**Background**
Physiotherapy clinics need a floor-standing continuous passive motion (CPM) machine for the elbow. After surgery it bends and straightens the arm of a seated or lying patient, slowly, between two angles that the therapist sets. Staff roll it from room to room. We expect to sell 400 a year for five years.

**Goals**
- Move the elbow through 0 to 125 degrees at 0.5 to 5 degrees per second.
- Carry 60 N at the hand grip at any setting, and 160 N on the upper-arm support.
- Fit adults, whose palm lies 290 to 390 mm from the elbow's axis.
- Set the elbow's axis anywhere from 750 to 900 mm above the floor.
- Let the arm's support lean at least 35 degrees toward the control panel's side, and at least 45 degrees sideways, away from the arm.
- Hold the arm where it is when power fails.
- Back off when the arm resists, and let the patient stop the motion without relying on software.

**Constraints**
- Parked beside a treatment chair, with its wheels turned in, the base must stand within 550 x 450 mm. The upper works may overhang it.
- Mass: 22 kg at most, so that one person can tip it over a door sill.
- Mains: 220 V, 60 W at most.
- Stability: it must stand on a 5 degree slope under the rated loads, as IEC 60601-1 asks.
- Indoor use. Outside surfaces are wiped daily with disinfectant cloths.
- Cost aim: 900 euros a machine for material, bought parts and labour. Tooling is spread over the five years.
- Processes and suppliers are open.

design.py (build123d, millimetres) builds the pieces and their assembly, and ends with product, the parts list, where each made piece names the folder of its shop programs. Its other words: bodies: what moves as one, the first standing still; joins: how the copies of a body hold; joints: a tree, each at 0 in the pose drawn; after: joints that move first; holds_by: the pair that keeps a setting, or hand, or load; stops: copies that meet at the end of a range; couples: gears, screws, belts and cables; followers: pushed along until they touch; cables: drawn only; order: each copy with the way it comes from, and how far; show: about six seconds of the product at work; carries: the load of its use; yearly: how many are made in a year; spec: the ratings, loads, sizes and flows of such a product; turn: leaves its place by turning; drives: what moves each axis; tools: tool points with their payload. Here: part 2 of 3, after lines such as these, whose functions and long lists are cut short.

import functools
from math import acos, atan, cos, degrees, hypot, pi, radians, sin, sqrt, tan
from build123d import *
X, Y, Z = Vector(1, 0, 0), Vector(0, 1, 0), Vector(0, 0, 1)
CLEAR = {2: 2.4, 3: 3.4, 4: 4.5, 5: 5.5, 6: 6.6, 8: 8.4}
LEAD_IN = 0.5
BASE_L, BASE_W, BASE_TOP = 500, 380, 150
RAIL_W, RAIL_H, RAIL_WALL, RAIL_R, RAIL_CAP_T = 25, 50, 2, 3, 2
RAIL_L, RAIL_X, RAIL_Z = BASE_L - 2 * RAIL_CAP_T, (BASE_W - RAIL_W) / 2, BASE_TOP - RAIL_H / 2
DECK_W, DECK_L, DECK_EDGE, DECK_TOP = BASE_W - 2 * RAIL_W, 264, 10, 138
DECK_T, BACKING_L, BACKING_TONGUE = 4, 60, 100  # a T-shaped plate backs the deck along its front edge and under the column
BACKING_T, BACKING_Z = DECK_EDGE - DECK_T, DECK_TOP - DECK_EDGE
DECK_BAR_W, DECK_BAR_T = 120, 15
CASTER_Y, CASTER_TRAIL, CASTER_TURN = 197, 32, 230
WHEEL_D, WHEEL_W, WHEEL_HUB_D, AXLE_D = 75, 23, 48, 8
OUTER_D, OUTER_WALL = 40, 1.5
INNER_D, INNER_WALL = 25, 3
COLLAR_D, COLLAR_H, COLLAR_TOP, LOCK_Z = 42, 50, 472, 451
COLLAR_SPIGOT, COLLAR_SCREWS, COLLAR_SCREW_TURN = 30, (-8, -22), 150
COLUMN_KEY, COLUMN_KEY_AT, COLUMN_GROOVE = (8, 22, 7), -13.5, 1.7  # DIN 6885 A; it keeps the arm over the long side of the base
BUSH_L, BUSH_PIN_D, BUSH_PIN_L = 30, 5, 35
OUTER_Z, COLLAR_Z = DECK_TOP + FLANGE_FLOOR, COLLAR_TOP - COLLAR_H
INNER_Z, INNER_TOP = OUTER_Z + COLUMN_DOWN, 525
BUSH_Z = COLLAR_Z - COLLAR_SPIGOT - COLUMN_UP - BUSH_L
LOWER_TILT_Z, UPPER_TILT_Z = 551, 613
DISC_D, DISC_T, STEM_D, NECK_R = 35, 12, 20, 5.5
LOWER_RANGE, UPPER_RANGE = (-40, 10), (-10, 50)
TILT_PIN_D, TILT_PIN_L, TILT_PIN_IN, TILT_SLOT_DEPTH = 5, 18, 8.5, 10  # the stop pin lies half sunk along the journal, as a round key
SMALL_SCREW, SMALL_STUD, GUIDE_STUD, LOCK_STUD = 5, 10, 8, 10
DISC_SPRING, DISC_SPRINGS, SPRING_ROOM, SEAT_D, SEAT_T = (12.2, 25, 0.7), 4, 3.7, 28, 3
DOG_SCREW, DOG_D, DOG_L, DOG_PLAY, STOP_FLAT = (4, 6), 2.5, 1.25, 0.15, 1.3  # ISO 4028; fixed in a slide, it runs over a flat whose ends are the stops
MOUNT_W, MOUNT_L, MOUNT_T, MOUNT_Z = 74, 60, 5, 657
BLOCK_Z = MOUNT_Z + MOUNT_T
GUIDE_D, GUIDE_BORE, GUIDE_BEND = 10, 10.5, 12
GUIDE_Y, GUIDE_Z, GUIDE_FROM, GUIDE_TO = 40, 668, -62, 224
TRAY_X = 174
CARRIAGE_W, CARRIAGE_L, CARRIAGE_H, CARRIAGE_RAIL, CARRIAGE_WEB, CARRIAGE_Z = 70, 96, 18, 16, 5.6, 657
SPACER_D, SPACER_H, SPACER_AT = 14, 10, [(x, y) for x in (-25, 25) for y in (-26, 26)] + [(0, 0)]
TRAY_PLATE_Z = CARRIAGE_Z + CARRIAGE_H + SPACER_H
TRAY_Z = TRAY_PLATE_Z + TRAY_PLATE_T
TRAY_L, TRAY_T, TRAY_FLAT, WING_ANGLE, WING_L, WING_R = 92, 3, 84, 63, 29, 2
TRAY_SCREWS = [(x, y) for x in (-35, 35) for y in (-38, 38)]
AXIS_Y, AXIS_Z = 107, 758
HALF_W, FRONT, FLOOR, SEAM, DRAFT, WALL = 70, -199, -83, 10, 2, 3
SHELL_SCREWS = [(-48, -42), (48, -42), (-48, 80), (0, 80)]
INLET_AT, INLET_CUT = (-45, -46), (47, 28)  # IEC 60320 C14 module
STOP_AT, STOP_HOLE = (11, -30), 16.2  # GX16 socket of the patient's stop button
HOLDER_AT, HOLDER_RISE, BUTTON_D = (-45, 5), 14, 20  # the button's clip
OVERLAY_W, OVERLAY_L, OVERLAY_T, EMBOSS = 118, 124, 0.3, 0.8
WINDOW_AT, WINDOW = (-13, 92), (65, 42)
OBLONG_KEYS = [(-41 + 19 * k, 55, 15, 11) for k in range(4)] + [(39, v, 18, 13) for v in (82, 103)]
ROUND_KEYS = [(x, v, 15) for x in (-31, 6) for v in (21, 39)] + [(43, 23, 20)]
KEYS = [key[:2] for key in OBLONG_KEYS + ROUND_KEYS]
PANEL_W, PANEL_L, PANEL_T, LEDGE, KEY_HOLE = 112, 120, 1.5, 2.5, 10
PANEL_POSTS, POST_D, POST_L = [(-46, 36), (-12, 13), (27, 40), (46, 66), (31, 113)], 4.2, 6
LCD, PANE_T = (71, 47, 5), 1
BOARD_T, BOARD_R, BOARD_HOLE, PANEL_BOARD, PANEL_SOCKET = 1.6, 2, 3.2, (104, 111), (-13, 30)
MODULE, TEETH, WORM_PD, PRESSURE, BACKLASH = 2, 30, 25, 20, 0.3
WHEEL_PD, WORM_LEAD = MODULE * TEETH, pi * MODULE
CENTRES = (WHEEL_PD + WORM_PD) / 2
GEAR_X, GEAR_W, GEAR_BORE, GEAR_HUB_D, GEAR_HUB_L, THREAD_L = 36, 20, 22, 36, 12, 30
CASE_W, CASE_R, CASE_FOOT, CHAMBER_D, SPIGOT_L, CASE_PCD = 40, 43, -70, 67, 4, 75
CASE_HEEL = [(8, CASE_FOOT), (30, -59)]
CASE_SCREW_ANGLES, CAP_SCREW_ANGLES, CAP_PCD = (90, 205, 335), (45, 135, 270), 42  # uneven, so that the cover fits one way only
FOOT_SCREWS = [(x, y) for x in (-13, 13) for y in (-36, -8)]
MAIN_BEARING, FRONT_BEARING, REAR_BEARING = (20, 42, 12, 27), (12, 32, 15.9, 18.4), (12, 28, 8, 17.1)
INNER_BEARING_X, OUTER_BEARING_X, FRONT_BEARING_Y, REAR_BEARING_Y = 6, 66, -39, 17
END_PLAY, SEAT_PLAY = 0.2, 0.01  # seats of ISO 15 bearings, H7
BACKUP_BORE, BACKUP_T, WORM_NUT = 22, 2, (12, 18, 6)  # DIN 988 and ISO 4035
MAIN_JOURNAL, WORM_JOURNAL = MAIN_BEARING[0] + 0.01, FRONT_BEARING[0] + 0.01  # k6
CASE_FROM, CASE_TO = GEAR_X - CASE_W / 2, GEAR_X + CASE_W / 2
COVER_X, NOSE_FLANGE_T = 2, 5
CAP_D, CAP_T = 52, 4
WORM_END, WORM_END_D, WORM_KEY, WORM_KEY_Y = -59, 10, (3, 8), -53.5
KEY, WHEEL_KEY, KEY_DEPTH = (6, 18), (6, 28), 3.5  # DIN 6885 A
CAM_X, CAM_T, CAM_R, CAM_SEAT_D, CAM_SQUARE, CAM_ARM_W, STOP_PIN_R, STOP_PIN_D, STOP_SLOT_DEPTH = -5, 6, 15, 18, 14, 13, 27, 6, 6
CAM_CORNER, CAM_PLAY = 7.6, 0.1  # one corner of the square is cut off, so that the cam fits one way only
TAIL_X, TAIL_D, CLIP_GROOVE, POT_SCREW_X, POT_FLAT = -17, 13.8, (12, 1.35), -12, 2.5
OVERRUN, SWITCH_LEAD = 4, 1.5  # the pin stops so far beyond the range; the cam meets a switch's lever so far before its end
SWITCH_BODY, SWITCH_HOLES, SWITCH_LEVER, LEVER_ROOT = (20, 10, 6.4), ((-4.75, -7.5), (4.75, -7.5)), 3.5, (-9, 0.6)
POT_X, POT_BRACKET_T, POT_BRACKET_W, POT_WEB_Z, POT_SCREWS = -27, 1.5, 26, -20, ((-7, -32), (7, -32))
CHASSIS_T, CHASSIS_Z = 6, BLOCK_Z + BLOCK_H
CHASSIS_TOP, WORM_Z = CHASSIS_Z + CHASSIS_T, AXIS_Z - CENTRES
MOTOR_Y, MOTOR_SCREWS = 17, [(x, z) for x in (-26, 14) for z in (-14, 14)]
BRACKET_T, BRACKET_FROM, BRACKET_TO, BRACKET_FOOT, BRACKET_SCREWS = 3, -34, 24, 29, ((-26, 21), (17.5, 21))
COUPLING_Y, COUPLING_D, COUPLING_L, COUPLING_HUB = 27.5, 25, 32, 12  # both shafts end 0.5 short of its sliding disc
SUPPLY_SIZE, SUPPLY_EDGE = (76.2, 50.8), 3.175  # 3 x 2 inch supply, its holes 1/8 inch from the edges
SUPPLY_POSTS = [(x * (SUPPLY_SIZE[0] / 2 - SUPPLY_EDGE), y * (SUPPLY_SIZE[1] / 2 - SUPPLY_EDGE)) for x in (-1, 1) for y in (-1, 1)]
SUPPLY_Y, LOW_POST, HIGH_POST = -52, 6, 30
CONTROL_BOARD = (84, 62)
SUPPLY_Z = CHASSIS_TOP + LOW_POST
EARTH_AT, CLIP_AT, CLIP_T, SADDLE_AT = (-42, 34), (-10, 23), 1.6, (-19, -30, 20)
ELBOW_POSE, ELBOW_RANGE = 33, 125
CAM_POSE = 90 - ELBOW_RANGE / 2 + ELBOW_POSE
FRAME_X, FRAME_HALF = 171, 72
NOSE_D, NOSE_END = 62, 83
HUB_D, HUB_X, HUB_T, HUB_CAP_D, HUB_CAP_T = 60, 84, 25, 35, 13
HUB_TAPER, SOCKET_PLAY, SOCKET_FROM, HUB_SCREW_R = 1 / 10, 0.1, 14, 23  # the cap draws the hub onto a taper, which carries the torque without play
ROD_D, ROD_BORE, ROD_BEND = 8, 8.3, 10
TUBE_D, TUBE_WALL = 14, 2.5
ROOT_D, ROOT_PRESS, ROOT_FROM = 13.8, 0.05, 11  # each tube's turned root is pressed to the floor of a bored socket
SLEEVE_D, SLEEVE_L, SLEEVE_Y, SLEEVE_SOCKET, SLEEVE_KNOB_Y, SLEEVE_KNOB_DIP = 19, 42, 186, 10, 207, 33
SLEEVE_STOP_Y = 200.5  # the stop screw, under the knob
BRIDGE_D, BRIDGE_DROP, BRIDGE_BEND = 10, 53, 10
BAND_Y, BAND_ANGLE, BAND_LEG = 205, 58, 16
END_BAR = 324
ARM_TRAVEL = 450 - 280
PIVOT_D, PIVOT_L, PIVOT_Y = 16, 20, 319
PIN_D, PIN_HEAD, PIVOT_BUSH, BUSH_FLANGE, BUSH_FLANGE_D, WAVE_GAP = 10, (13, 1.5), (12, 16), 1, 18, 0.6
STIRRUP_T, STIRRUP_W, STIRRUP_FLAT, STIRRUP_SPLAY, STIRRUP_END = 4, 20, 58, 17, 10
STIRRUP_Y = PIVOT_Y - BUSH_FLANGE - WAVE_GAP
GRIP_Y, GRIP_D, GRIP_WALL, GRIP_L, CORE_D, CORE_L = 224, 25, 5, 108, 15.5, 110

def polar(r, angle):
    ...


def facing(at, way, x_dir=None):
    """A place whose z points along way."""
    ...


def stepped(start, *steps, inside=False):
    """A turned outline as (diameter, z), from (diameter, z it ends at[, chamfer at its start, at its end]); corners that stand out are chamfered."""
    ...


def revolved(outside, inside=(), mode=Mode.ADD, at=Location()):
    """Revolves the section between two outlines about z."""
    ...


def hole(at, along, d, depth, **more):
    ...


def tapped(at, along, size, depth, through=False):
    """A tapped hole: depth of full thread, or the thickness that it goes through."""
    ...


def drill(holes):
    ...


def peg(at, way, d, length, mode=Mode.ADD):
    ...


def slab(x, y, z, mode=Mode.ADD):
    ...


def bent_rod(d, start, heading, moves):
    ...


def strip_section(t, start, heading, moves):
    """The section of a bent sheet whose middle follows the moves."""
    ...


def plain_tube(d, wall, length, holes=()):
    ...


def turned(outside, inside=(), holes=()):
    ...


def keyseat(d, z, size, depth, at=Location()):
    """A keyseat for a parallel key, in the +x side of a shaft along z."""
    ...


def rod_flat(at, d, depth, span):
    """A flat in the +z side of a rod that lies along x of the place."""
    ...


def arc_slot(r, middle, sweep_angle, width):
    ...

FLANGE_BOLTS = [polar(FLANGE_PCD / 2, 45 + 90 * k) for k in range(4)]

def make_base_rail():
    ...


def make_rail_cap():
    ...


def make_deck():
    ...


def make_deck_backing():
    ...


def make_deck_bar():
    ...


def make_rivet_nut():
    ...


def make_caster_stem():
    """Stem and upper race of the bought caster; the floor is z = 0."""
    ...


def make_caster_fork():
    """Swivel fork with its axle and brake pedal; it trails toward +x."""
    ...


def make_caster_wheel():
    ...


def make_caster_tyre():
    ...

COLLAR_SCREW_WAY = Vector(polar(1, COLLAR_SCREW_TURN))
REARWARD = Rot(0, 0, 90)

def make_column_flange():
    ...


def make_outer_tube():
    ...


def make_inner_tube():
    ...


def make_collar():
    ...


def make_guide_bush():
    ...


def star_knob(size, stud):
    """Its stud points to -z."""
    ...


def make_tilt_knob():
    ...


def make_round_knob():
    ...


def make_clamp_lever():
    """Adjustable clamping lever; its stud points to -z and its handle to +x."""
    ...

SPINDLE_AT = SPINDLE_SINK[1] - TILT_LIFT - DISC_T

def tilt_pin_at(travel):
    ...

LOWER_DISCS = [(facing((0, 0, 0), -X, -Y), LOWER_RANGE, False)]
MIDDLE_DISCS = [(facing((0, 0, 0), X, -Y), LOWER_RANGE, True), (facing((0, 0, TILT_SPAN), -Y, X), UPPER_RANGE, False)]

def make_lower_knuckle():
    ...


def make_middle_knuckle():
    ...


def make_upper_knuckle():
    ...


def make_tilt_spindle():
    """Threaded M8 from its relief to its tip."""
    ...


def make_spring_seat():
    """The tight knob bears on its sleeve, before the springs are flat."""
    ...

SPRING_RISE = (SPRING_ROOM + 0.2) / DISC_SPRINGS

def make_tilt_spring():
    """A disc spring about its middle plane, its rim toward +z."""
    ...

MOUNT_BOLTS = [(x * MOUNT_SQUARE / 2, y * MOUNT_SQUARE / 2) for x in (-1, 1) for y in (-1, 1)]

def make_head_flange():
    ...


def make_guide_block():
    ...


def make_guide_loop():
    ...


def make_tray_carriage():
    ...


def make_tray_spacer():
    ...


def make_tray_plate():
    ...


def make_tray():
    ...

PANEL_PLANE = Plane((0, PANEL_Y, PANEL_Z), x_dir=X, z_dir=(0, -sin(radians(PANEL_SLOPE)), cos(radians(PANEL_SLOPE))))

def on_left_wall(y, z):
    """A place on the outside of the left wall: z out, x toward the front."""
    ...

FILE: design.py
# ================================================================ panel
def key_pads(inset, top):
    """The embossed keys as solids that stand on z = top - EMBOSS."""
    with BuildPart() as pads:
        with BuildSketch(Plane.XY.offset(top - EMBOSS)) as outlines:
            for x, v, w, h in OBLONG_KEYS:
                with Locations((x, v)):
                    RectangleRounded(w - 2 * inset, h - 2 * inset, 4 - inset)
            for x, v, d in ROUND_KEYS:
                with Locations((x, v)):
                    Circle(d / 2 - inset)
        extrude(amount=EMBOSS, taper=45)
    return pads.part


def make_keypad_overlay():
    with BuildPart() as overlay:
        with BuildSketch():
            Rectangle(OVERLAY_W, OVERLAY_L, align=(Align.CENTER, Align.MIN))
            with Locations(WINDOW_AT):
                RectangleRounded(*WINDOW, 2, mode=Mode.SUBTRACT)
        extrude(amount=OVERLAY_T)
        add(key_pads(0, OVERLAY_T + EMBOSS))
        add(key_pads(0.4 * OVERLAY_T, EMBOSS), mode=Mode.SUBTRACT)
    return overlay.part


def pane_outline():
    with BuildSketch() as outline:
        RectangleRounded(LCD[0] + 1, LCD[1] + 1, 1.5)
    return outline.sketch


def make_display_pane():
    """Bonded under the overlay all round its window, it closes the housing and rests on the display."""
    with BuildPart() as pane:
        extrude(pane_outline(), amount=PANE_T)
    return pane.part


def make_panel_plate():
    with BuildPart() as plate:
        with BuildSketch():
            with Locations((0, OVERLAY_L / 2)):
                RectangleRounded(PANEL_W, PANEL_L, 2.5)
            with Locations(WINDOW_AT):
                RectangleRounded(LCD[0] + 1.5, LCD[1] + 1.5, 1, mode=Mode.SUBTRACT)
            with Locations(*KEYS):
                Circle(KEY_HOLE / 2, mode=Mode.SUBTRACT)
            with Locations(*PANEL_POSTS):
                Circle(POST_D / 2, mode=Mode.SUBTRACT)
        extrude(amount=PANEL_T)
    return plate.part


def bare_board(size, centre, holes):
    with BuildPart() as board:
        with BuildSketch():
            with Locations(centre):
                RectangleRounded(*size, BOARD_R)
            with Locations(*holes):
                Circle(BOARD_HOLE / 2, mode=Mode.SUBTRACT)
        extrude(amount=BOARD_T)
    return board.part


def make_panel_board():
    return bare_board(PANEL_BOARD, (0, OVERLAY_L / 2), PANEL_POSTS)


def make_control_board():
    return bare_board(CONTROL_BOARD, (0, 0), SUPPLY_POSTS)


def make_display():
    with BuildPart() as display:
        Box(*LCD, align=(Align.CENTER, Align.CENTER, Align.MIN))
    return display.part


# ================================================================ drive
CASE_SCREWS = [polar(CASE_PCD / 2, a) for a in CASE_SCREW_ANGLES]
CAP_SCREWS = [polar(CAP_PCD / 2, a) for a in CAP_SCREW_ANGLES]
WORM_CLEAR_D, FRONT_SEAT_END, REAR_SEAT_END = WORM_PD + 2 * MODULE + 1, FRONT_BEARING_Y + FRONT_BEARING[2], REAR_BEARING_Y + REAR_BEARING[2]
CASE_WORM_BORES = [(FRONT_BEARING[1] + SEAT_PLAY, FRONT_SEAT_END + BACKUP_T, LEAD_IN, 0), (WORM_CLEAR_D, REAR_BEARING_Y - 1, 0, 0),
                   (REAR_BEARING[1] + SEAT_PLAY, REAR_SEAT_END + 2, 0, LEAD_IN), (WORM_CLEAR_D, CASE_R, 0, 0)]
CASE_SIDE_HOLES = {s: [tapped((s * CASE_W / 2, y, z), -s * X, 4, 9) for y, z in CASE_SCREWS] for s in (1, -1)}
CASE_CAP_HOLES = [tapped((x, -CASE_R, z - CENTRES), Y, 4, 9) for x, z in CAP_SCREWS]
CASE_FOOT_HOLES = [tapped((x, y, CASE_FOOT), Z, 5, 9.3) for x, y in FOOT_SCREWS]


def case_outline():
    heel = Vector(CASE_HEEL[1])
    tangent = degrees(atan(heel.Y / heel.X) + acos(CASE_R / heel.length))
    with BuildSketch() as outline:
        with BuildLine():
            Polyline((-CASE_R, 0), (-CASE_R, CASE_FOOT), *CASE_HEEL, polar(CASE_R, tangent))
            ThreePointArc(polar(CASE_R, tangent), (0, CASE_R), (-CASE_R, 0))
        make_face()
    return outline.sketch


def make_gear_case():
    with BuildPart() as case:
        extrude(Plane.YZ * case_outline(), amount=CASE_W / 2, both=True)
        revolved(stepped(-CASE_W / 2, (CHAMBER_D, CASE_W / 2), inside=True), mode=Mode.SUBTRACT, at=facing((0, 0, 0), X))
        revolved(stepped(-CASE_R, *CASE_WORM_BORES, inside=True), mode=Mode.SUBTRACT, at=facing((0, 0, -CENTRES), Y))
        drill(CASE_SIDE_HOLES[1] + CASE_SIDE_HOLES[-1] + CASE_CAP_HOLES + CASE_FOOT_HOLES)
    return case.part


# Turned pieces of the drive lie along z; z is the machine's x (or y for the worm and its cap).
SPIGOT_D, OUTER_SEAT = CHAMBER_D - 0.03, OUTER_BEARING_X + MAIN_BEARING[2]
NOSE_OUTSIDE = stepped(CASE_TO - SPIGOT_L, (SPIGOT_D, CASE_TO), (2 * CASE_R, CASE_TO + NOSE_FLANGE_T), (NOSE_D, NOSE_END))
NOSE_INSIDE = stepped(CASE_TO - SPIGOT_L, (MAIN_BEARING[1] + SEAT_PLAY, OUTER_SEAT), (34, OUTER_SEAT + 0.7, 0, 0), (20.6, NOSE_END - 2.2, 0, 0), (23.5, NOSE_END, 0, 0.3), inside=True)
NOSE_HOLES = [hole((x, y, CASE_TO), Z, CLEAR[4], NOSE_FLANGE_T + 1) for x, y in CASE_SCREWS]
COVER_OUTSIDE = stepped(COVER_X, (2 * CASE_R, CASE_FROM), (SPIGOT_D, CASE_FROM + SPIGOT_L))
COVER_INSIDE = stepped(COVER_X, (22, INNER_BEARING_X - 0.8, 0.5, 0), (34, INNER_BEARING_X - END_PLAY, 0, 0), (MAIN_BEARING[1] + SEAT_PLAY, CASE_FROM + SPIGOT_L), inside=True)
COVER_SINK_D, COVER_SINK = 8, 9
STOP_SLOT = (STOP_PIN_R, 90, ELBOW_RANGE + 2 * OVERRUN - 1, STOP_PIN_D + 0.5)
# each limit switch faces a flank of the cam's arm at one end of the swing
SWITCH_PLACES = [Rot(0, 0, 90 + s * (ELBOW_RANGE / 2 - SWITCH_LEAD)) * Pos(STOP_PIN_R, s * (CAM_ARM_W / 2 + SWITCH_LEVER), COVER_X - SWITCH_BODY[2] / 2) * Rot(90 + 90 * s, 0, 0) for s in (-1, 1)]
SWITCH_SCREWS = [tuple((place * Pos(*spot)).position)[:2] for place in SWITCH_PLACES for spot in SWITCH_HOLES]
COVER_HOLES = ([hole((x, y, COVER_X), Z, CLEAR[4], CASE_FROM - COVER_X + 1) for x, y in CASE_SCREWS]
               + [tapped((x, y, COVER_X), Z, 2, 6.5) for x, y in SWITCH_SCREWS] + [tapped((x, y, COVER_X), Z, 3, 7.5) for x, y in POT_SCREWS])
CAP_OUTSIDE = stepped(-CASE_R - CAP_T, (CAP_D, -CASE_R), (FRONT_BEARING[1] - 0.05, FRONT_BEARING_Y))
CAP_INSIDE = stepped(-CASE_R - CAP_T, (26, FRONT_BEARING_Y), inside=True)
CAP_HOLES = [hole((-x, z, -CASE_R - CAP_T), Z, CLEAR[4], CAP_T + 1) for x, z in CAP_SCREWS]


def make_bearing_nose():
    return turned(NOSE_OUTSIDE, NOSE_INSIDE, NOSE_HOLES)


def make_case_cover():
    with BuildPart() as cover:
        revolved(COVER_OUTSIDE, COVER_INSIDE)
        drill(COVER_HOLES)
        for x, y in CASE_SCREWS:
            peg((x, y, COVER_X), Z, COVER_SINK_D, COVER_SINK, Mode.SUBTRACT)
        extrude(Plane.XY.offset(COVER_X) * arc_slot(*STOP_SLOT), amount=STOP_SLOT_DEPTH, dir=Z, mode=Mode.SUBTRACT)
    return cover.part


def make_worm_cap():
    return turned(CAP_OUTSIDE, CAP_INSIDE, CAP_HOLES)


WORM_OD, WORM_ROOT_D, WORM_KEY_DEPTH = WORM_PD + 2 * MODULE, WORM_PD - 2.5 * MODULE, 1.8
WORM_GROOVE = WORM_LEAD / 2 - (WORM_PD - WORM_ROOT_D) * tan(radians(PRESSURE))  # width at the root
WORM_THREAD, WORM_JOURNAL_Y = (-CASE_R - CAP_T, FRONT_BEARING_Y + 1), FRONT_BEARING_Y + 3
WORM_OUTSIDE = (stepped(WORM_END, (WORM_END_D - 0.02, WORM_THREAD[0]), (WORM_NUT[0], WORM_JOURNAL_Y - 1, LEAD_IN, 0))
                + stepped(WORM_JOURNAL_Y, (WORM_JOURNAL, FRONT_SEAT_END, 0, 0), (17.5, -THREAD_L / 2 - 1, LEAD_IN, 0)) + [(19.5, -THREAD_L / 2)]
                + stepped(-THREAD_L / 2, (WORM_OD, THREAD_L / 2, 2, 2), (16, REAR_BEARING_Y), (WORM_JOURNAL, REAR_SEAT_END)))


def make_worm():
    """Single start, right hand; a groove crosses +x at z = 0."""
    flare = (WORM_OD / 2 + 0.5 - WORM_ROOT_D / 2) * tan(radians(PRESSURE))
    section = Face(Wire.make_polygon([(WORM_ROOT_D / 2, 0, -WORM_GROOVE / 2), (WORM_OD / 2 + 0.5, 0, -WORM_GROOVE / 2 - flare),
                                      (WORM_OD / 2 + 0.5, 0, WORM_GROOVE / 2 + flare), (WORM_ROOT_D / 2, 0, WORM_GROOVE / 2)]))
    turn = Solid.sweep(section, Edge.make_helix(WORM_LEAD, WORM_LEAD, WORM_PD / 2), is_frenet=True)
    with BuildPart() as worm:
        revolved(WORM_OUTSIDE, at=Rot(0, 0, 100))
        for k in range(-3, 3):
            add(Pos(0, 0, k * WORM_LEAD) * turn, mode=Mode.SUBTRACT)
        keyseat(WORM_END_D, WORM_KEY_Y, WORM_KEY, WORM_KEY_DEPTH)
    return worm.part


WHEEL_OD, WHEEL_HUB_END, KEYWAY_RISE = WHEEL_PD + 3 * MODULE, GEAR_W / 2 + GEAR_HUB_L, 2.8


def wheel_flank(x, z, side):
    """A point of a flank: in each plane across the wheel's axis the worm is a rack, and rolls it out."""
    r, slope = hypot(CENTRES - x, z), side * tan(radians(PRESSURE))
    y = side * (WORM_LEAD / 4 + BACKLASH / 2) + (WORM_PD / 2 - r) * slope + MODULE / 2 * atan(z / (CENTRES - x))
    meets = (WHEEL_PD / 2 - x) / (slope * (CENTRES - x) / r + MODULE / 2 * z / r ** 2)
    return Vector(x, meets).rotate(Axis.Z, degrees(2 * (y - meets) / WHEEL_PD))


def wheel_gap():
    """A gap of the wheel, on +x."""
    sections = []
    for z in [k * (GEAR_W + 1) / 6 for k in range(-3, 4)]:
        root, top = CENTRES - sqrt((WORM_PD / 2 + 1.25 * MODULE) ** 2 - z ** 2), WHEEL_OD / 2 + 0.5
        flanks = [[wheel_flank(x, z, side) for x in (root, (root + top) / 2, top)] for side in (-1, 1)]
        with BuildSketch(Plane.XY.offset(z)) as section:
            with BuildLine():
                for low, middle, high in flanks:
                    ThreePointArc(low.normalized() * root, middle, high)
                Line(*[low.normalized() * root for low, middle, high in flanks])
                Line(*[high for low, middle, high in flanks])
            make_face()
        sections.append(section.sketch)
    with BuildPart() as gap:
        loft(sections)
    return gap.part


def make_worm_wheel():
    """Throated catalogue wheel, whose flanks bear on the worm along a line; a tooth stands on +x."""
    with BuildPart() as wheel:
        revolved(stepped(-GEAR_W / 2, (WHEEL_OD, GEAR_W / 2, 1, 1), (GEAR_HUB_D, WHEEL_HUB_END)), stepped(-GEAR_W / 2, (GEAR_BORE, WHEEL_HUB_END), inside=True))
        Torus(CENTRES, WORM_PD / 2 - MODULE, mode=Mode.SUBTRACT)
        gap = wheel_gap()
        add([gap.rotate(Axis.Z, (k + 0.5) * 360 / TEETH) for k in range(TEETH)], mode=Mode.SUBTRACT)
        slab((0, GEAR_BORE / 2 + KEYWAY_RISE), (-KEY[0] / 2, KEY[0] / 2), (-GEAR_W, WHEEL_HUB_END), Mode.SUBTRACT)
    return wheel.part


def taper_d(x):
    """The diameter of the hub's seat, from the end of the outer journal on."""
    return MAIN_JOURNAL - 0.4 - (x - NOSE_END) * HUB_TAPER


def cam_square(play=0):
    side, corner = (CAM_SQUARE - play) / 2, sqrt(2) * (CAM_CORNER - play / 2)
    return [(side, corner - side), (corner - side, side), (-side, side), (-side, -side), (side, -side)]


HUB_END, STUD_D, STUD_L = HUB_X + HUB_T, 6, 7
TAPER_END, HUB_KEY_X, WHEEL_SEAT_END = HUB_END - 3, HUB_X + 11, GEAR_X + WHEEL_HUB_END
SHAFT_OUTSIDE = (stepped(TAIL_X, (TAIL_D, CAM_X), (CAM_SEAT_D - 0.1, CAM_X + CAM_T), (MAIN_JOURNAL, GEAR_X - GEAR_W / 2 + 0.5), (GEAR_BORE - 0.02, WHEEL_SEAT_END),
                         (26, OUTER_BEARING_X), (MAIN_JOURNAL, NOSE_END, 0, 0.2))
                 + [(taper_d(TAPER_END - LEAD_IN), TAPER_END - LEAD_IN), (taper_d(TAPER_END) - 2 * LEAD_IN, TAPER_END)] + stepped(TAPER_END, (STUD_D, HUB_END + STUD_L, 0, 0.6)))
SHAFT_POT_HOLE = hole((0, 0, TAIL_X), Z, 6.1, 13)
SHAFT_SET_HOLE = tapped((TAIL_D / 2, 0, POT_SCREW_X), -X, 3, 4.2, True)
SHAFT_KEYS = [(GEAR_BORE, GEAR_X + GEAR_HUB_L / 2 + 0.5, WHEEL_KEY), (taper_d(HUB_KEY_X), HUB_KEY_X, KEY)]


def make_output_shaft():
    with BuildPart() as shaft:
        revolved(SHAFT_OUTSIDE)
        revolved([(TAIL_D, CAM_X - CLIP_GROOVE[1]), (TAIL_D, CAM_X)], [(CLIP_GROOVE[0], CAM_X - CLIP_GROOVE[1]), (CLIP_GROOVE[0], CAM_X)], Mode.SUBTRACT)
        for d, z, size in SHAFT_KEYS:
            keyseat(d, z, size, KEY_DEPTH)
        with BuildSketch(Plane.XY.offset(CAM_X)):
            Circle(CAM_SEAT_D)
            Polygon(*cam_square(CAM_PLAY), align=None, mode=Mode.SUBTRACT)
        extrude(amount=CAM_T, mode=Mode.SUBTRACT)
        drill([SHAFT_POT_HOLE, SHAFT_SET_HOLE])
    return shaft.part


WHEEL_SPACER_FROM = INNER_BEARING_X + MAIN_BEARING[2]
WHEEL_SPACER_OUTSIDE = stepped(WHEEL_SPACER_FROM, (26.5, GEAR_X - GEAR_W / 2))
WHEEL_SPACER_INSIDE = stepped(WHEEL_SPACER_FROM, (MAIN_BEARING[0] + 0.2, GEAR_X - GEAR_W / 2), inside=True)


def make_wheel_spacer():
    return turned(WHEEL_SPACER_OUTSIDE, WHEEL_SPACER_INSIDE)


KEY_TURN = ELBOW_POSE + 90
CAM_PIN_AT = polar(STOP_PIN_R, CAM_POSE - KEY_TURN)
CAM_PIN_HOLE = hole((*CAM_PIN_AT, CAM_T), -Z, STOP_PIN_D - 0.2, CAM_T + 2, ream=STOP_PIN_D - 0.02)


def cam_outline():
    with BuildSketch() as outline:
        Circle(CAM_R)
        SlotCenterPoint(Vector(CAM_PIN_AT) / 2, CAM_PIN_AT, CAM_ARM_W)
        fillet(outline.vertices().sort_by_distance(Vector(CAM_PIN_AT) / 2)[:2], 3)
    return outline.sketch


def make_limit_cam():
    with BuildPart() as cam:
        extrude(cam_outline(), amount=CAM_T)
        with BuildSketch():
            Polygon(*cam_square(), align=None)
        extrude(amount=CAM_T, mode=Mode.SUBTRACT)
        drill([CAM_PIN_HOLE])
    return cam.part


# The bracket's section lies in the machine's x and z; the piece's z is its width.
POT_FOOT, POT_TOP, POT_BEND = 15, 31, 1.5 * POT_BRACKET_T
POT_WEB = COVER_X - POT_X - POT_BRACKET_T - 2 * POT_BEND
POT_BRACKET_PATH = ((COVER_X - POT_BRACKET_T / 2, POT_WEB_Z - POT_BEND - POT_FOOT), 90, [POT_FOOT, (90, POT_BEND), POT_WEB, (-90, POT_BEND), POT_TOP])
POT_HOLE = 10.5


def make_sensor_bracket():
    with BuildPart() as bracket:
        extrude(strip_section(POT_BRACKET_T, *POT_BRACKET_PATH), amount=POT_BRACKET_W / 2, both=True)
        peg((POT_X, 0, 0), X, POT_HOLE, POT_BRACKET_T, Mode.SUBTRACT)
        for y, z in POT_SCREWS:
            peg((COVER_X, z, y), -X, CLEAR[3], POT_BRACKET_T, Mode.SUBTRACT)
    return bracket.part


MOTOR_RISE, BRACKET_TOP, MOTOR_HOLE = WORM_Z - CHASSIS_TOP, 21, 16


def make_motor_bracket():
    bend = 1.5 * BRACKET_T
    section = strip_section(BRACKET_T, (BRACKET_FOOT, BRACKET_T / 2), 180, [BRACKET_FOOT - 2 * BRACKET_T, (-90, bend), MOTOR_RISE + BRACKET_TOP - 2 * BRACKET_T])
    with BuildPart() as bracket:
        extrude(Plane.YZ.offset(BRACKET_FROM) * section, amount=BRACKET_TO - BRACKET_FROM, dir=X)
        peg((0, 0, MOTOR_RISE), Y, MOTOR_HOLE, BRACKET_T, Mode.SUBTRACT)
        for x, z in MOTOR_SCREWS:
            peg((x, 0, MOTOR_RISE + z), Y, CLEAR[4], BRACKET_T, Mode.SUBTRACT)
        for x, y in BRACKET_SCREWS:
            peg((x, y, 0), Z, CLEAR[4], BRACKET_T, Mode.SUBTRACT)
    return bracket.part


CHASSIS_TAPS = ([(6, spot) for spot in MOUNT_BOLTS] + [(4, spot) for spot in SHELL_SCREWS + [EARTH_AT, CLIP_AT]]
                + [(4, (GEAR_X + x, MOTOR_Y + y)) for x, y in BRACKET_SCREWS] + [(3, (x, SUPPLY_Y + y)) for x, y in SUPPLY_POSTS])
CHASSIS_HOLES = ([tapped((x, y, CHASSIS_T), -Z, size, CHASSIS_T, True) for size, (x, y) in CHASSIS_TAPS]
                 + [hole((GEAR_X + x, AXIS_Y + y, CHASSIS_T), -Z, CLEAR[5], CHASSIS_T + 1) for x, y in FOOT_SCREWS])


def chassis_outline():
    with BuildSketch() as outline:
        Polygon((-40, -81), (40, -81), (40, -58), (60, -58), (60, 110), (6, 110), (-8, 90), (-60, 90), (-60, -58), (-40, -58), align=None)
        fillet(outline.vertices(), 5)
        for at, size in (((0, SUPPLY_Y - 3), (46, 36)), ((-45, -2), (14, 50)), ((-27, 62), (28, 32))):
            with Locations(at):
                RectangleRounded(*size, 5, mode=Mode.SUBTRACT)
    return outline.sketch


def make_chassis():
    with BuildPart() as chassis:
        extrude(chassis_outline(), amount=CHASSIS_T)
        drill(CHASSIS_HOLES)
    return chassis.part


# ---------------------------------------------------------------- bought units of the drive
def make_gearmotor():
    """Worm gearmotor, 58 x 40 gearbox: its face is y = 0, its shaft on the y axis."""
    with BuildPart() as motor:
        with BuildSketch(Plane.XZ):
            with Locations((-9, 0)):
                RectangleRounded(58, 40, 3)
        extrude(amount=36)
        peg((-38, -18, 0), -X, 35.8, 51)
        peg((-89, -18, 0), -X, 32, 8)
        peg((0, 0, 0), -Y, 12.1, 30, Mode.SUBTRACT)
        peg((0, -8, 0), -Y, 20.2, 10.2, Mode.SUBTRACT)
        for x, z in MOTOR_SCREWS:
            peg((x, 0, z), -Y, 4, 8, Mode.SUBTRACT)
    return motor.part


def make_gearmotor_shaft():
    with BuildPart() as shaft:
        revolved([(12, -29), (12, -18.1), (20, -18.1), (20, -8.1), (12, -8.1), (12, 21.5), (11, 22)])
        slab((4, 7.5), (-2, 2), (9, 21))
    return shaft.part


def make_coupling():
    far_hub = COUPLING_L - COUPLING_HUB
    with BuildPart() as coupling:
        revolved(stepped(0, (COUPLING_D, COUPLING_HUB, 0, 0), (COUPLING_D - 1, far_hub, 0, 0), (COUPLING_D, COUPLING_L, 0, 0)))
        for start, bore, key, keyway in ((0, 12, 4, 7.8), (far_hub, WORM_END_D, WORM_KEY[0], 6.4)):
            peg((0, 0, start), Z, bore, COUPLING_HUB, Mode.SUBTRACT)
            slab((0, keyway), (-key / 2, key / 2), (start, start + COUPLING_HUB), Mode.SUBTRACT)
    return coupling.part


def make_limit_switch():
    """Microswitch; the face that carries the lever is y = 0."""
    length, height, t = SWITCH_BODY
    with BuildPart() as switch:
        with BuildSketch(Plane.XY.offset(-t / 2)):
            Rectangle(length, height, align=(Align.CENTER, Align.MAX))
            with Locations(*SWITCH_HOLES):
                Circle(CLEAR[2] / 2, mode=Mode.SUBTRACT)
        extrude(amount=t)
        with BuildSketch(Plane.XY.offset(-2)):
            with Locations((-8, -height), (0, -height), (8, -height)):
                Rectangle(0.6, 3.5, align=(Align.CENTER, Align.MAX))
        extrude(amount=4)
    return switch.part


def make_switch_lever():
    x, y = LEVER_ROOT
    with BuildPart() as lever:
        with BuildSketch(Plane.XY.offset(-2)):
            Polygon((x, y - 0.2), (0, SWITCH_LEVER - 0.4), (0, SWITCH_LEVER), (x, y + 0.2), align=None)
            with Locations(LEVER_ROOT):
                Circle(y)
        extrude(amount=4)
    return lever.part


def make_potentiometer():
    with BuildPart() as pot:
        revolved([(22, -13), (22, 0), (10, 0), (10, 7)], [(9.2, -10), (9.2, -6), (6.05, -6), (6.05, 7)])
        for x in (-5, 0, 5):
            slab((x - 1, x + 1), (9, 16), (-9, -8.4))
    return pot.part


def make_potentiometer_shaft():
    with BuildPart() as shaft:
        revolved([(9, -9.9), (9, -6.1), (6, -6.1), (6, 21.5), (5, 22)])
        slab((POT_FLAT, 3), (-3, 3), (10, 22), Mode.SUBTRACT)
    return shaft.part


def make_power_supply():
    with BuildPart() as supply:
        with BuildSketch():
            Rectangle(*SUPPLY_SIZE)
            with Locations(*SUPPLY_POSTS):
                Circle(1.65, mode=Mode.SUBTRACT)
        extrude(amount=BOARD_T)
        for x, y, top in (((-6, 18), (-12, 12), 22), ((-24, 24), (19, 22), 23), ((-24, -10), (-22, -10), 16), ((-36, -29), (-7, 7), 12), ((29, 36), (-9, 9), 12)):
            slab(x, y, (BOARD_T, top))
        peg((-17, 5, BOARD_T), Z, 18, 21)
        for x in (6, 18):
            peg((x, -18, BOARD_T), Z, 10, 18)
    return supply.part


INLET_PINS = [(-16, 0), (-9, -4), (-2, 0)]  # live, earth, neutral


def make_mains_inlet():
    w, h = INLET_CUT
    with BuildPart() as inlet:
        with BuildSketch():
            RectangleRounded(w + 4, h + 4, 2)
        extrude(amount=2.5)
        with BuildSketch():
            RectangleRounded(w, h, 1.5)
        extrude(amount=-24)
        with BuildSketch(Plane.YZ):
            Polygon((-h / 2 - 0.8, -WALL - 0.1), (-h / 2, -WALL - 6), (h / 2, -WALL - 6), (h / 2 + 0.8, -WALL - 0.1), align=None)
        extrude(amount=8, both=True)
        with BuildSketch(Plane.XY.offset(2.5)):
            Polygon((-21, -5), (-17, -10), (-1, -10), (3, -5), (3, 6), (-21, 6), align=None)
        extrude(amount=-17, mode=Mode.SUBTRACT)
        for x, y in INLET_PINS:
            slab((x - 1, x + 1), (y - 2, y + 2), (-14.5, -1))
            slab((x - 0.4, x + 0.4), (y - 2.4, y + 2.4), (-31, -24))
        slab((-19, 1), (8, 13), (2.5, 3.2))
        slab((9, 20), (-9, 9), (2.5, 5.5))
    return inlet.part


STOP_PINS, STOP_PIN_END, PLUG_END, BUTTON_END = (-3.5, 3.5), -17, 36, -50


def make_stop_socket():
    with BuildPart() as socket:
        revolved([(12, -12), (12, -9), (16, -9), (16, 0), (19, 0), (19, 2), (16, 2), (16, 8)], [(12.5, 1), (12.5, 8)])
        for x in STOP_PINS:
            peg((x, 0, STOP_PIN_END), Z, 2.5, 5)
    return socket.part


def make_stop_plug():
    with BuildPart() as plug:
        revolved([(18.5, 3), (18.5, 13), (15, 14), (15, 26), (10, 30), (10, PLUG_END)])
        peg((0, 0, 3), Z, 16, 5, Mode.SUBTRACT)
        peg((0, 0, 1.5), Z, 12.3, 6.5)
    return plug.part


def make_stop_button():
    """It lies in the patient's free hand, the button under the thumb."""
    return turned([(7, BUTTON_END), (9, -38), (BUTTON_D - 4, -36), (BUTTON_D, -30), (BUTTON_D, 22), (BUTTON_D + 3, 24), (BUTTON_D + 3, 28), (14, 28), (14, 32), (10, 34)])


def make_button_holder():
    with BuildPart() as holder:
        with BuildSketch(Plane.YZ):
            Rectangle(20, 2, align=(Align.CENTER, Align.MIN))
            Rectangle(8, HOLDER_RISE, align=(Align.CENTER, Align.MIN))
            with Locations((0, HOLDER_RISE)):
                Circle(BUTTON_D / 2 + 1.5)
                Circle(BUTTON_D / 2, mode=Mode.SUBTRACT)
                Rectangle(BUTTON_D - 3, BUTTON_D, align=(Align.CENTER, Align.MIN), mode=Mode.SUBTRACT)
        extrude(amount=10, both=True)
    return holder.part


def make_earth_lug():
    with BuildPart() as lug:
        with BuildSketch():
            Circle(4)
            Rectangle(4, 9, align=(Align.CENTER, Align.MIN))
            Circle(2.15, mode=Mode.SUBTRACT)
        extrude(amount=0.8)
        peg((0, 7, 2), Y, 4, 8)
    return lug.part


def make_mains_clip():
    with BuildPart() as clip:
        slab((-6, 4), (-4, 4), (0, CLIP_T))
        with BuildSketch(Plane.XZ):
            with Locations((-10, 4)):
                RectangleRounded(9.6, 6, 2)
                SlotOverall(6.4, 2.2, mode=Mode.SUBTRACT)
        extrude(amount=4, both=True)
        Hole(CLEAR[4] / 2)
    return clip.part


def make_wire_saddle():
    with BuildPart() as saddle:
        slab((-8, 8), (-5, 5), (0, 2))
        with BuildSketch(Plane.XZ):
            with Locations((0, 10.5)):
                RectangleRounded(13, 19, 2)
                RectangleRounded(10.5, 16, 1, mode=Mode.SUBTRACT)
        extrude(amount=2, both=True)
    return saddle.part


# ================================================================ forearm frame
HUB_SOCKETS, HUB_ROD = [(X, ROOT_D), (-Y, BRIDGE_D)], FRAME_X - FRAME_HALF - HUB_X
# The tube's socket lies along +x and the bridge's along -y; each has a set screw from the hub's left face.
HUB_HOLES = ([hole((0, -HUB_D / 2, HUB_ROD), Y, BRIDGE_D + SOCKET_PLAY, HUB_D / 2 - SOCKET_FROM)]
             + [tapped(way * HUB_SCREW_R, Z, 5, HUB_ROD - d / 2 + 1, True) for way, d in HUB_SOCKETS])
DRIVE_HUB_OUTSIDE, HUB_KEYWAY = stepped(0, (HUB_D, HUB_T, 0.5, 1)), round(taper_d(HUB_KEY_X) / 2 + KEYWAY_RISE, 1)
HUB_BORE = [(taper_d(HUB_X + z), z) for z in (LEAD_IN, HUB_T - LEAD_IN)]

DRIVE_HUB_INSIDE = [(HUB_BORE[0][0] + 2 * LEAD_IN, 0), *HUB_BORE, (HUB_BORE[1][0] + 2 * LEAD_IN, HUB_T)]
HUB_SINK = 6
OUTER_HUB_OUTSIDE = stepped(0, (HUB_D, HUB_T, 1, 2.5))
OUTER_HUB_INSIDE = stepped(0, (CLEAR[STUD_D], HUB_T - HUB_SINK, 0, 0), (15.5, HUB_T), inside=True)
HUB_CAP_OUTSIDE, HUB_CAP_HOLE = stepped(0, (HUB_CAP_D, HUB_CAP_T, 0.5, 1.5)), tapped((0, 0, 0), Z, STUD_D, 9)
SPANNER_HOLE = hole((HUB_CAP_D / 2, 0, HUB_CAP_T / 2), -X, 4, 4)  # for a DIN 1810 B pin spanner; the cap goes on with thread lock


def hub_sockets():
    peg((ROOT_FROM, 0, HUB_ROD), X, ROOT_D - ROOT_PRESS, HUB_D / 2, Mode.SUBTRACT)
    drill(HUB_HOLES)


def make_drive_hub():
    with BuildPart() as hub:
        revolved(DRIVE_HUB_OUTSIDE, DRIVE_HUB_INSIDE)
        slab((-KEY[0] / 2, KEY[0] / 2), (0, HUB_KEYWAY), (0, HUB_T), Mode.SUBTRACT)
        hub_sockets()
    return hub.part


def make_outer_hub():
    with BuildPart() as hub:
        revolved(OUTER_HUB_OUTSIDE, OUTER_HUB_INSIDE)
        hub_sockets()
    return hub.part


def make_hub_cap():
    return turned(HUB_CAP_OUTSIDE, holes=[HUB_CAP_HOLE, SPANNER_HOLE])


TUBE_L, TUBE_BORE, ROOT_L = SLEEVE_Y + SLEEVE_SOCKET - ROOT_FROM, TUBE_D - 2 * TUBE_WALL, HUB_D / 2 - ROOT_FROM + 1
TUBE_OUTSIDE = stepped(0, (ROOT_D, ROOT_L, LEAD_IN, 0)) + [(TUBE_D, ROOT_L + 1), (TUBE_D, TUBE_L)]
SLEEVE_OUTSIDE = stepped(0, (SLEEVE_D, SLEEVE_L, 1, 1))
SLEEVE_INSIDE = stepped(0, (TUBE_D + 0.2, SLEEVE_SOCKET, 0.5, 0), (ROD_BORE, SLEEVE_L, 0, 0.5), inside=True)
SLEEVE_HOLES = [tapped((SLEEVE_D / 2, 0, y - SLEEVE_Y), -X, size, 6, True) for y, size in ((SLEEVE_KNOB_Y, SMALL_SCREW), (SLEEVE_STOP_Y, DOG_SCREW[0]))]
BRIDGE_LEG = BRIDGE_DROP - SOCKET_FROM - BRIDGE_BEND
BRIDGE_PATH = ((-FRAME_HALF, -SOCKET_FROM), -90, [BRIDGE_LEG, (90, BRIDGE_BEND), 2 * (FRAME_HALF - BRIDGE_BEND), (90, BRIDGE_BEND), BRIDGE_LEG])
BAND_R = (FRAME_HALF - (SLEEVE_D / 2 + BAND_LEG) * cos(radians(BAND_ANGLE))) / sin(radians(BAND_ANGLE))
BAND_PATH = (Vector(-FRAME_HALF, 0) + Vector(polar(SLEEVE_D / 2, -BAND_ANGLE)), -BAND_ANGLE, [BAND_LEG, (2 * BAND_ANGLE, BAND_R), BAND_LEG])
GRIP_ROD_PATH = ((FRAME_HALF, ROOT_FROM - END_BAR), 90, [END_BAR - ROOT_FROM - ROD_BEND, (90, ROD_BEND), FRAME_HALF - ROD_BEND - PIVOT_D / 2])
ROD_FLAT_SPAN = (SLEEVE_STOP_Y - DOG_D / 2 - END_BAR - ARM_TRAVEL, SLEEVE_KNOB_Y + SMALL_SCREW - END_BAR)  # the knob bears on the stop screw's flat
PIVOT_OUTSIDE = stepped(0, (PIVOT_D, PIVOT_L))
PIVOT_INSIDE = stepped(0, (*PIVOT_BUSH, 0.5, 0), (13, PIVOT_L, 0, 0.3), inside=True)
PIN_SEAT = STIRRUP_Y - STIRRUP_T - PIVOT_Y
PIN_OUTSIDE = stepped(PIN_SEAT - PIN_HEAD[1], (PIN_HEAD[0], PIN_SEAT, 0.8, 0), (PIN_D - 0.03, PIVOT_BUSH[1]))
PIN_HOLE = tapped((0, 0, PIVOT_BUSH[1]), -Z, 4, 8.5)
CORE_OUTSIDE, CORE_HOLES = stepped(0, (CORE_D, CORE_L)), [tapped((0, 0, z), way, 4, 11) for z, way in ((0, Z), (CORE_L, -Z))]


def make_forearm_tube():
    return turned(TUBE_OUTSIDE, [(TUBE_BORE, 0), (TUBE_BORE, TUBE_L)])


def make_slide_sleeve():
    return turned(SLEEVE_OUTSIDE, SLEEVE_INSIDE, SLEEVE_HOLES)


def make_bridge():
    return bent_rod(BRIDGE_D, *BRIDGE_PATH)


def make_band():
    return bent_rod(ROD_D, *BAND_PATH)


def make_grip_rod():
    with BuildPart() as rod:
        add(bent_rod(ROD_D, *GRIP_ROD_PATH))
        rod_flat(facing((FRAME_HALF, 0, 0), X.rotate(Axis.Y, SLEEVE_KNOB_DIP), Y), ROD_D, STOP_FLAT, ROD_FLAT_SPAN)
    return rod.part


def make_left_grip_rod():
    with BuildPart() as rod:
        add(mirror(make_grip_rod(), about=Plane.XY, mode=Mode.PRIVATE))
    return rod.part


def make_pivot_boss():
    return turned(PIVOT_OUTSIDE, PIVOT_INSIDE)


def make_pivot_pin():
    return turned(PIN_OUTSIDE, holes=[PIN_HOLE])


def make_pivot_bush():
    d, length = PIVOT_BUSH
    return turned([(BUSH_FLANGE_D, -BUSH_FLANGE), (BUSH_FLANGE_D, 0), (d + 0.04, 0), (d + 0.04, length - 0.5), (d - 0.5, length)], [(PIN_D + 0.03, -BUSH_FLANGE), (PIN_D + 0.03, length)])


# One half of the stirrup's middle line, from the pivot: flat, bend, splayed leg, bend, ear.
STIRRUP_BEND, GRIP_DROP = 1.5 * STIRRUP_T, STIRRUP_Y - GRIP_Y
STIRRUP_LEG = ((CORE_L + STIRRUP_T - STIRRUP_FLAT) / 2 - STIRRUP_BEND) / sin(radians(STIRRUP_SPLAY))
STIRRUP_EAR = GRIP_DROP + STIRRUP_END - STIRRUP_T / 2 - STIRRUP_BEND - STIRRUP_LEG * cos(radians(STIRRUP_SPLAY))
STIRRUP_MOVES = [STIRRUP_FLAT / 2, (STIRRUP_SPLAY - 90, STIRRUP_BEND), STIRRUP_LEG, (-STIRRUP_SPLAY, STIRRUP_BEND), STIRRUP_EAR]
STIRRUP_BORE, STIRRUP_CORNER = PIN_D + 0.25, 4


def make_stirrup():
    with BuildPart() as stirrup:
        extrude(strip_section(STIRRUP_T, (0, -STIRRUP_T / 2), 0, STIRRUP_MOVES), amount=STIRRUP_W / 2, both=True)
        fillet(stirrup.edges().filter_by(Axis.X).group_by(Axis.Y)[0], STIRRUP_CORNER)
        peg((0, -GRIP_DROP, 0), X, CLEAR[4], CORE_L, Mode.SUBTRACT)
        mirror(about=Plane.YZ)
        peg((0, 0, 0), -Y, STIRRUP_BORE, STIRRUP_T, Mode.SUBTRACT)
    return stirrup.part


def make_grip_core():
    return turned(CORE_OUTSIDE, holes=CORE_HOLES)


def make_hand_grip():
    return plain_tube(GRIP_D, GRIP_WALL, GRIP_L)


# ================================================================ standard parts
def screw_body(outline, key, top):
    with BuildPart() as screw:
        revolved(outline)
        with BuildSketch(Plane.XY.offset(top)):
            RegularPolygon(key / 2, 6, major_radius=False)
        extrude(amount=-0.6 * key, mode=Mode.SUBTRACT)
    return screw.part


def shank(d, length):
    return [(d - 0.24 * min(d, 5), -length), (d, 0.12 * min(d, 5) - length), (d, 0)]


@functools.cache
def cap_screw(d, length):  # ISO 4762
    head, key = {2: (3.8, 1.5), 3: (5.5, 2.5), 4: (7, 3), 5: (8.5, 4)}[d]
    return screw_body(shank(d, length) + [(head, 0), (head, 0.9 * d), (0.9 * head, d)], key, d)


@functools.cache
def button_screw(d, length):  # ISO 7380
    head, key, high = {3: (5.7, 2, 1.65), 4: (7.6, 2.5, 2.2), 5: (9.5, 3, 2.75), 6: (10.5, 4, 3.3)}[d]
    return screw_body(shank(d, length) + [(head, 0), (head, 0.15 * high), (0.9 * head, 0.4 * high), (0.7 * head, 0.75 * high), (1.25 * key, high)], key, high)


@functools.cache
def pan_screw(d, length):  # ISO 7045
    return screw_body(shank(d, length) + [(5.6, 0), (5.6, 1.1), (3.2, 2.4)], 2, 2.4)


@functools.cache
def sunk_screw(d, length):  # ISO 10642
    return screw_body(shank(d, length)[:2] + [(d, -0.62 * d), (2.24 * d, 0)], 2, 0)


@functools.cache
def set_screw(d, length):  # ISO 4026
    return screw_body(shank(d, length), d / 2, 0)


def dowel(d, length):  # ISO 2338
    return turned(stepped(0, (d, length, d / 10, d / 10)))


def ring(bore, outside, start, end):
    return turned([(outside, start), (outside, end)], [(bore, start), (bore, end)])


def inner_ring(size):
    return turned([(size[3], 0), (size[3], size[2])], stepped(0, (size[0], size[2], 0.3, 0.3), inside=True))


def outer_ring(size):
    return turned(stepped(0, (size[1], size[2], 0.3, 0.3)), [(size[3] + 0.1, 0), (size[3] + 0.1, size[2])])


def nut(bore, flats, height):
    with BuildPart() as piece:
        with BuildSketch():
            RegularPolygon(flats / 2, 6, major_radius=False)
            Circle(bore / 2, mode=Mode.SUBTRACT)
        extrude(amount=height)
    return piece.part


def hex_post(length):
    with BuildPart() as post:
        add(nut(3, 5.5, length))
        revolved(shank(3, 6)[:2] + [(3, max(length - 8, 0.5))])
    return post.part


def parallel_key(size):  # DIN 6885 A; it stands on x = 0
    with BuildPart() as key:
        with BuildSketch(Plane((0, 0, 0), x_dir=Z, z_dir=X)):
            SlotOverall(size[1], size[0])
        extrude(amount=size[2] if len(size) > 2 else size[0])
    return key.part


def lock_nut():  # ISO 10511 M3
    with BuildPart() as piece:
        add(nut(3, 5.5, 2.4))
        revolved([(5.2, 2.4), (5.2, 3.6), (4.4, 4)], [(3, 2.4), (3, 4)])
    return piece.part


def make_dog_screw():  # ISO 4028; its tip is z = 0
    d, length = DOG_SCREW
    return screw_body([(DOG_D, 0), (DOG_D, DOG_L), (d - 0.8, DOG_L), (d, DOG_L + 0.4), (d, length)], d / 2, length)


def make_cam_clip():  # DIN 6799
    with BuildPart() as clip:
        add(ring(CLIP_GROOVE[0], 23, 0, CLIP_GROOVE[1] - 0.05))
        slab((0, 12), (-5.2, 5.2), (0, 2), Mode.SUBTRACT)
    return clip.part


def make_wiper_ring():
    with BuildPart() as wiper:
        Torus(11, 1)
    return wiper.part


# ================================================================ places
HEAD = Pos(0, AXIS_Y, AXIS_Z)
SHAFT = HEAD * facing((0, 0, 0), X, Y)  # z along the elbow axis, x to the rear, y up
ARM = HEAD * Pos(FRAME_X, 0, 0) * Rot(ELBOW_POSE, 0, 0)
PANEL = HEAD * PANEL_PLANE.location
KEYED, HUBS = SHAFT * Rot(0, 0, KEY_TURN), SHAFT * Rot(0, 0, ELBOW_POSE)
WORM_LINE = facing((GEAR_X, AXIS_Y, WORM_Z), Y, -X)  # z along the worm, y up
WORM_PHASE = 90 + TEETH * ((-90 - KEY_TURN) % (360 / TEETH))
WORM = WORM_LINE * Rot(0, 0, WORM_PHASE)
MOTOR = Pos(GEAR_X, MOTOR_Y, WORM_Z)
CASTERS = [Pos(x * RAIL_X, y * CASTER_Y) * Rot(0, 0, CASTER_TURN) for y in (-1, 1) for x in (-1, 1)]
WHEELS = [place * facing((CASTER_TRAIL, 0, WHEEL_D / 2), Y) for place in CASTERS]
LOWER_TILT, UPPER_TILT = Pos(0, 0, LOWER_TILT_Z), Pos(0, 0, UPPER_TILT_Z)
TILT_FACES = [LOWER_TILT * LOWER_DISCS[0][0], LOWER_TILT * MIDDLE_DISCS[1][0]]
SLEEVES = [ARM * facing((s * FRAME_HALF, SLEEVE_Y, 0), Y, (s * cos(radians(SLEEVE_KNOB_DIP)), 0, -sin(radians(SLEEVE_KNOB_DIP)))) for s in (-1, 1)]
STOP_SCREWS = ([place * facing((ROD_D / 2 - STOP_FLAT + DOG_PLAY, 0, SLEEVE_STOP_Y - SLEEVE_Y), X) for place in SLEEVES]
               + [facing((0, GUIDE_Y + GUIDE_D / 2 - STOP_FLAT + DOG_PLAY, GUIDE_Z), Y)])
PIVOT = ARM * facing((0, PIVOT_Y, 0), Y)
POT = SHAFT * Pos(0, 0, POT_X)
INLET, STOP, HOLDER = (HEAD * on_left_wall(*at) for at in (INLET_AT, STOP_AT, HOLDER_AT))
BUTTON = HOLDER * facing((0, 0, HOLDER_RISE), X)
SUPPLY, LUG = Pos(0, SUPPLY_Y, SUPPLY_Z), Pos(*EARTH_AT, CHASSIS_TOP) * Rot(0, 0, -60)

if __name__ == "__main__":
    rail, rail_cap, deck_bar, rivet_nut = make_base_rail(), make_rail_cap(), make_deck_bar(), make_rivet_nut()
    stem, fork, wheel, tyre = make_caster_stem(), make_caster_fork(), make_caster_wheel(), make_caster_tyre()
    tilt_knob, small_knob, tilt_pin, dog_screw = make_tilt_knob(), star_knob(SMALL_SCREW, SMALL_STUD), dowel(TILT_PIN_D, TILT_PIN_L), make_dog_screw()
    spindle, spring_seat, tilt_spring = make_tilt_spindle(), make_spring_seat(), make_tilt_spring()
    spacer, main_inner, main_outer, tray_nut, switch = make_tray_spacer(), inner_ring(MAIN_BEARING), outer_ring(MAIN_BEARING), lock_nut(), make_limit_switch()
    low_post, high_post, standoff, insert = hex_post(LOW_POST), hex_post(HIGH_POST), ring(3, POST_D, 0, POST_L), ring(3, 4, -5, 0)
    hub_cap, tube, sleeve = make_hub_cap(), make_forearm_tube(), make_slide_sleeve()
    wheel_key_place, hub_key_place = (KEYED * Pos(d / 2 - KEY_DEPTH, 0, x) for d, x, size in SHAFT_KEYS)
    assembly = Compound(children=[
        Pos(0, 0, DECK_TOP - DECK_T) * make_deck(),  # Deck-1
        Pos(0, 0, BACKING_Z) * make_deck_backing(),  # Deck backing-1
        *[facing((s * (DECK_W - DECK_BAR_W) / 2, -DECK_L / 2, BACKING_Z - DECK_BAR_T / 2), Y, X) * deck_bar for s in (-1, 1)],  # Deck bar
        *[Pos(s * RAIL_X, 0, RAIL_Z) * rail for s in (-1, 1)],  # Base rail
        *[facing((x * RAIL_X, y * RAIL_L / 2, RAIL_Z), y * Y, X) * rail_cap for y in (-1, 1) for x in (-1, 1)],  # Rail cap
        *[place * Pos(0, 0, BASE_TOP - RAIL_H) * rivet_nut for place in CASTERS],  # Rivet nut
        *[place * stem for place in CASTERS],  # Caster stem
        *[place * fork for place in CASTERS],  # Caster fork
        *[place * wheel for place in WHEELS],  # Caster wheel
        *[place * tyre for place in WHEELS],  # Caster tyre
        Pos(0, 0, DECK_TOP) * make_column_flange(),  # Column flange-1
        *[facing((x, y, BACKING_Z), -Z) * cap_screw(5, 16) for x, y in FLANGE_BOLTS],  # Flange screw
        Pos(0, 0, OUTER_Z) * make_outer_tube(),  # Outer tube-1
        Pos(0, 0, COLLAR_Z) * make_collar(),  # Collar-1
        *[facing(COLLAR_SCREW_WAY * OUTER_D / 2 + Z * (COLLAR_Z + z), COLLAR_SCREW_WAY) * button_screw(4, 6) for z in COLLAR_SCREWS],  # Collar screw
        REARWARD * Pos(INNER_D / 2 - COLUMN_GROOVE + 0.2, 0, COLLAR_Z + COLUMN_KEY_AT) * parallel_key(COLUMN_KEY),  # Column key-1
        facing((-INNER_D / 2 - LOCK_STUD, 0, LOCK_Z), -X, Y) * star_knob(8, LOCK_STUD),  # Column knob-1
        facing((INNER_D / 2 + LOCK_STUD, 0, LOCK_Z), X, (0, 0.25, -1)) * make_clamp_lever(),  # Clamp lever-1
        Pos(0, 0, INNER_Z) * make_inner_tube(),  # Inner tube-1
        Pos(0, 0, BUSH_Z) * make_guide_bush(),  # Guide bush-1
        facing((0, -BUSH_PIN_L / 2, BUSH_Z + BUSH_L / 2), Y) * dowel(BUSH_PIN_D, BUSH_PIN_L),  # Bush pin-1
        LOWER_TILT * make_lower_knuckle(),  # Lower knuckle-1
        LOWER_TILT * make_middle_knuckle(),  # Middle knuckle-1
        UPPER_TILT * make_upper_knuckle(),  # Upper knuckle-1
        *[place * Pos(*tilt_pin_at(travel), -TILT_PIN_IN) * tilt_pin for place, travel in zip(TILT_FACES, (LOWER_RANGE, UPPER_RANGE))],  # Tilt pin
        *[place * Pos(0, 0, SPINDLE_AT) * spindle for place in TILT_FACES],  # Tilt spindle
        *[place * Pos(0, 0, DISC_T) * spring_seat for place in TILT_FACES],  # Spring seat
        *[place * Pos(0, 0, DISC_T + SEAT_T + (k + 0.5) * SPRING_RISE) * Rot(180 * k, 0, 0) * tilt_spring for place in TILT_FACES for k in range(DISC_SPRINGS)],  # Tilt spring
        *[place * Pos(0, 0, DISC_T + SEAT_T + SPRING_ROOM) * tilt_knob for place in TILT_FACES],  # Tilt knob
        Pos(0, 0, MOUNT_Z) * make_head_flange(),  # Head flange-1
        Pos(0, 0, BLOCK_Z) * make_guide_block(),  # Guide block-1
        *[facing((x, y, MOUNT_Z), -Z) * button_screw(6, 30) for x, y in MOUNT_BOLTS],  # Head screw
        facing((0, -GUIDE_Y, GUIDE_Z - GUIDE_D / 2 - GUIDE_STUD), -Z) * make_round_knob(),  # Guide knob-1
        Pos(0, 0, GUIDE_Z) * make_guide_loop(),  # Guide loop-1
        Pos(TRAY_X, 0, CARRIAGE_Z) * make_tray_carriage(),  # Tray carriage-1
        *[facing((TRAY_X, y, GUIDE_Z - GUIDE_D / 2 - SMALL_STUD), -Z, (1, -0.4, 0)) * small_knob for y in (-GUIDE_Y, GUIDE_Y)],  # Tray knob
        *[Pos(TRAY_X + x, y, CARRIAGE_Z + CARRIAGE_H) * spacer for x, y in SPACER_AT],  # Tray spacer
        *[facing((TRAY_X + x, y, CARRIAGE_Z + CARRIAGE_H - CARRIAGE_WEB), -Z) * cap_screw(4, 20) for x, y in SPACER_AT],  # Spacer screw
        Pos(TRAY_X, 0, TRAY_PLATE_Z) * make_tray_plate(),  # Tray plate-1
        Pos(TRAY_X, 0, TRAY_Z) * make_tray(),  # Tray-1
        *[Pos(TRAY_X + x, y, TRAY_Z + TRAY_T - 0.04) * sunk_screw(3, 14) for x, y in TRAY_SCREWS],  # Tray screw
        *[facing((TRAY_X + x, y, TRAY_PLATE_Z), -Z) * tray_nut for x, y in TRAY_SCREWS],  # Tray nut
        Pos(0, 0, CHASSIS_Z) * make_chassis(),  # Chassis-1
        HEAD * Pos(GEAR_X, 0, 0) * make_gear_case(),  # Gear case-1
        *[facing((GEAR_X + x, AXIS_Y + y, CHASSIS_Z), -Z) * button_screw(5, 14) for x, y in FOOT_SCREWS],  # Case screw
        SHAFT * make_bearing_nose(),  # Bearing nose-1
        *[SHAFT * Pos(x, y, CASE_TO + NOSE_FLANGE_T) * button_screw(4, 12) for x, y in CASE_SCREWS],  # Nose screw
        SHAFT * make_case_cover(),  # Case cover-1
        *[SHAFT * facing((x, y, COVER_X + COVER_SINK), -Z) * button_screw(4, 12) for x, y in CASE_SCREWS],  # Cover screw
        *[SHAFT * Pos(0, 0, x) * main_outer for x in (INNER_BEARING_X, OUTER_BEARING_X)],  # Main bearing outer ring
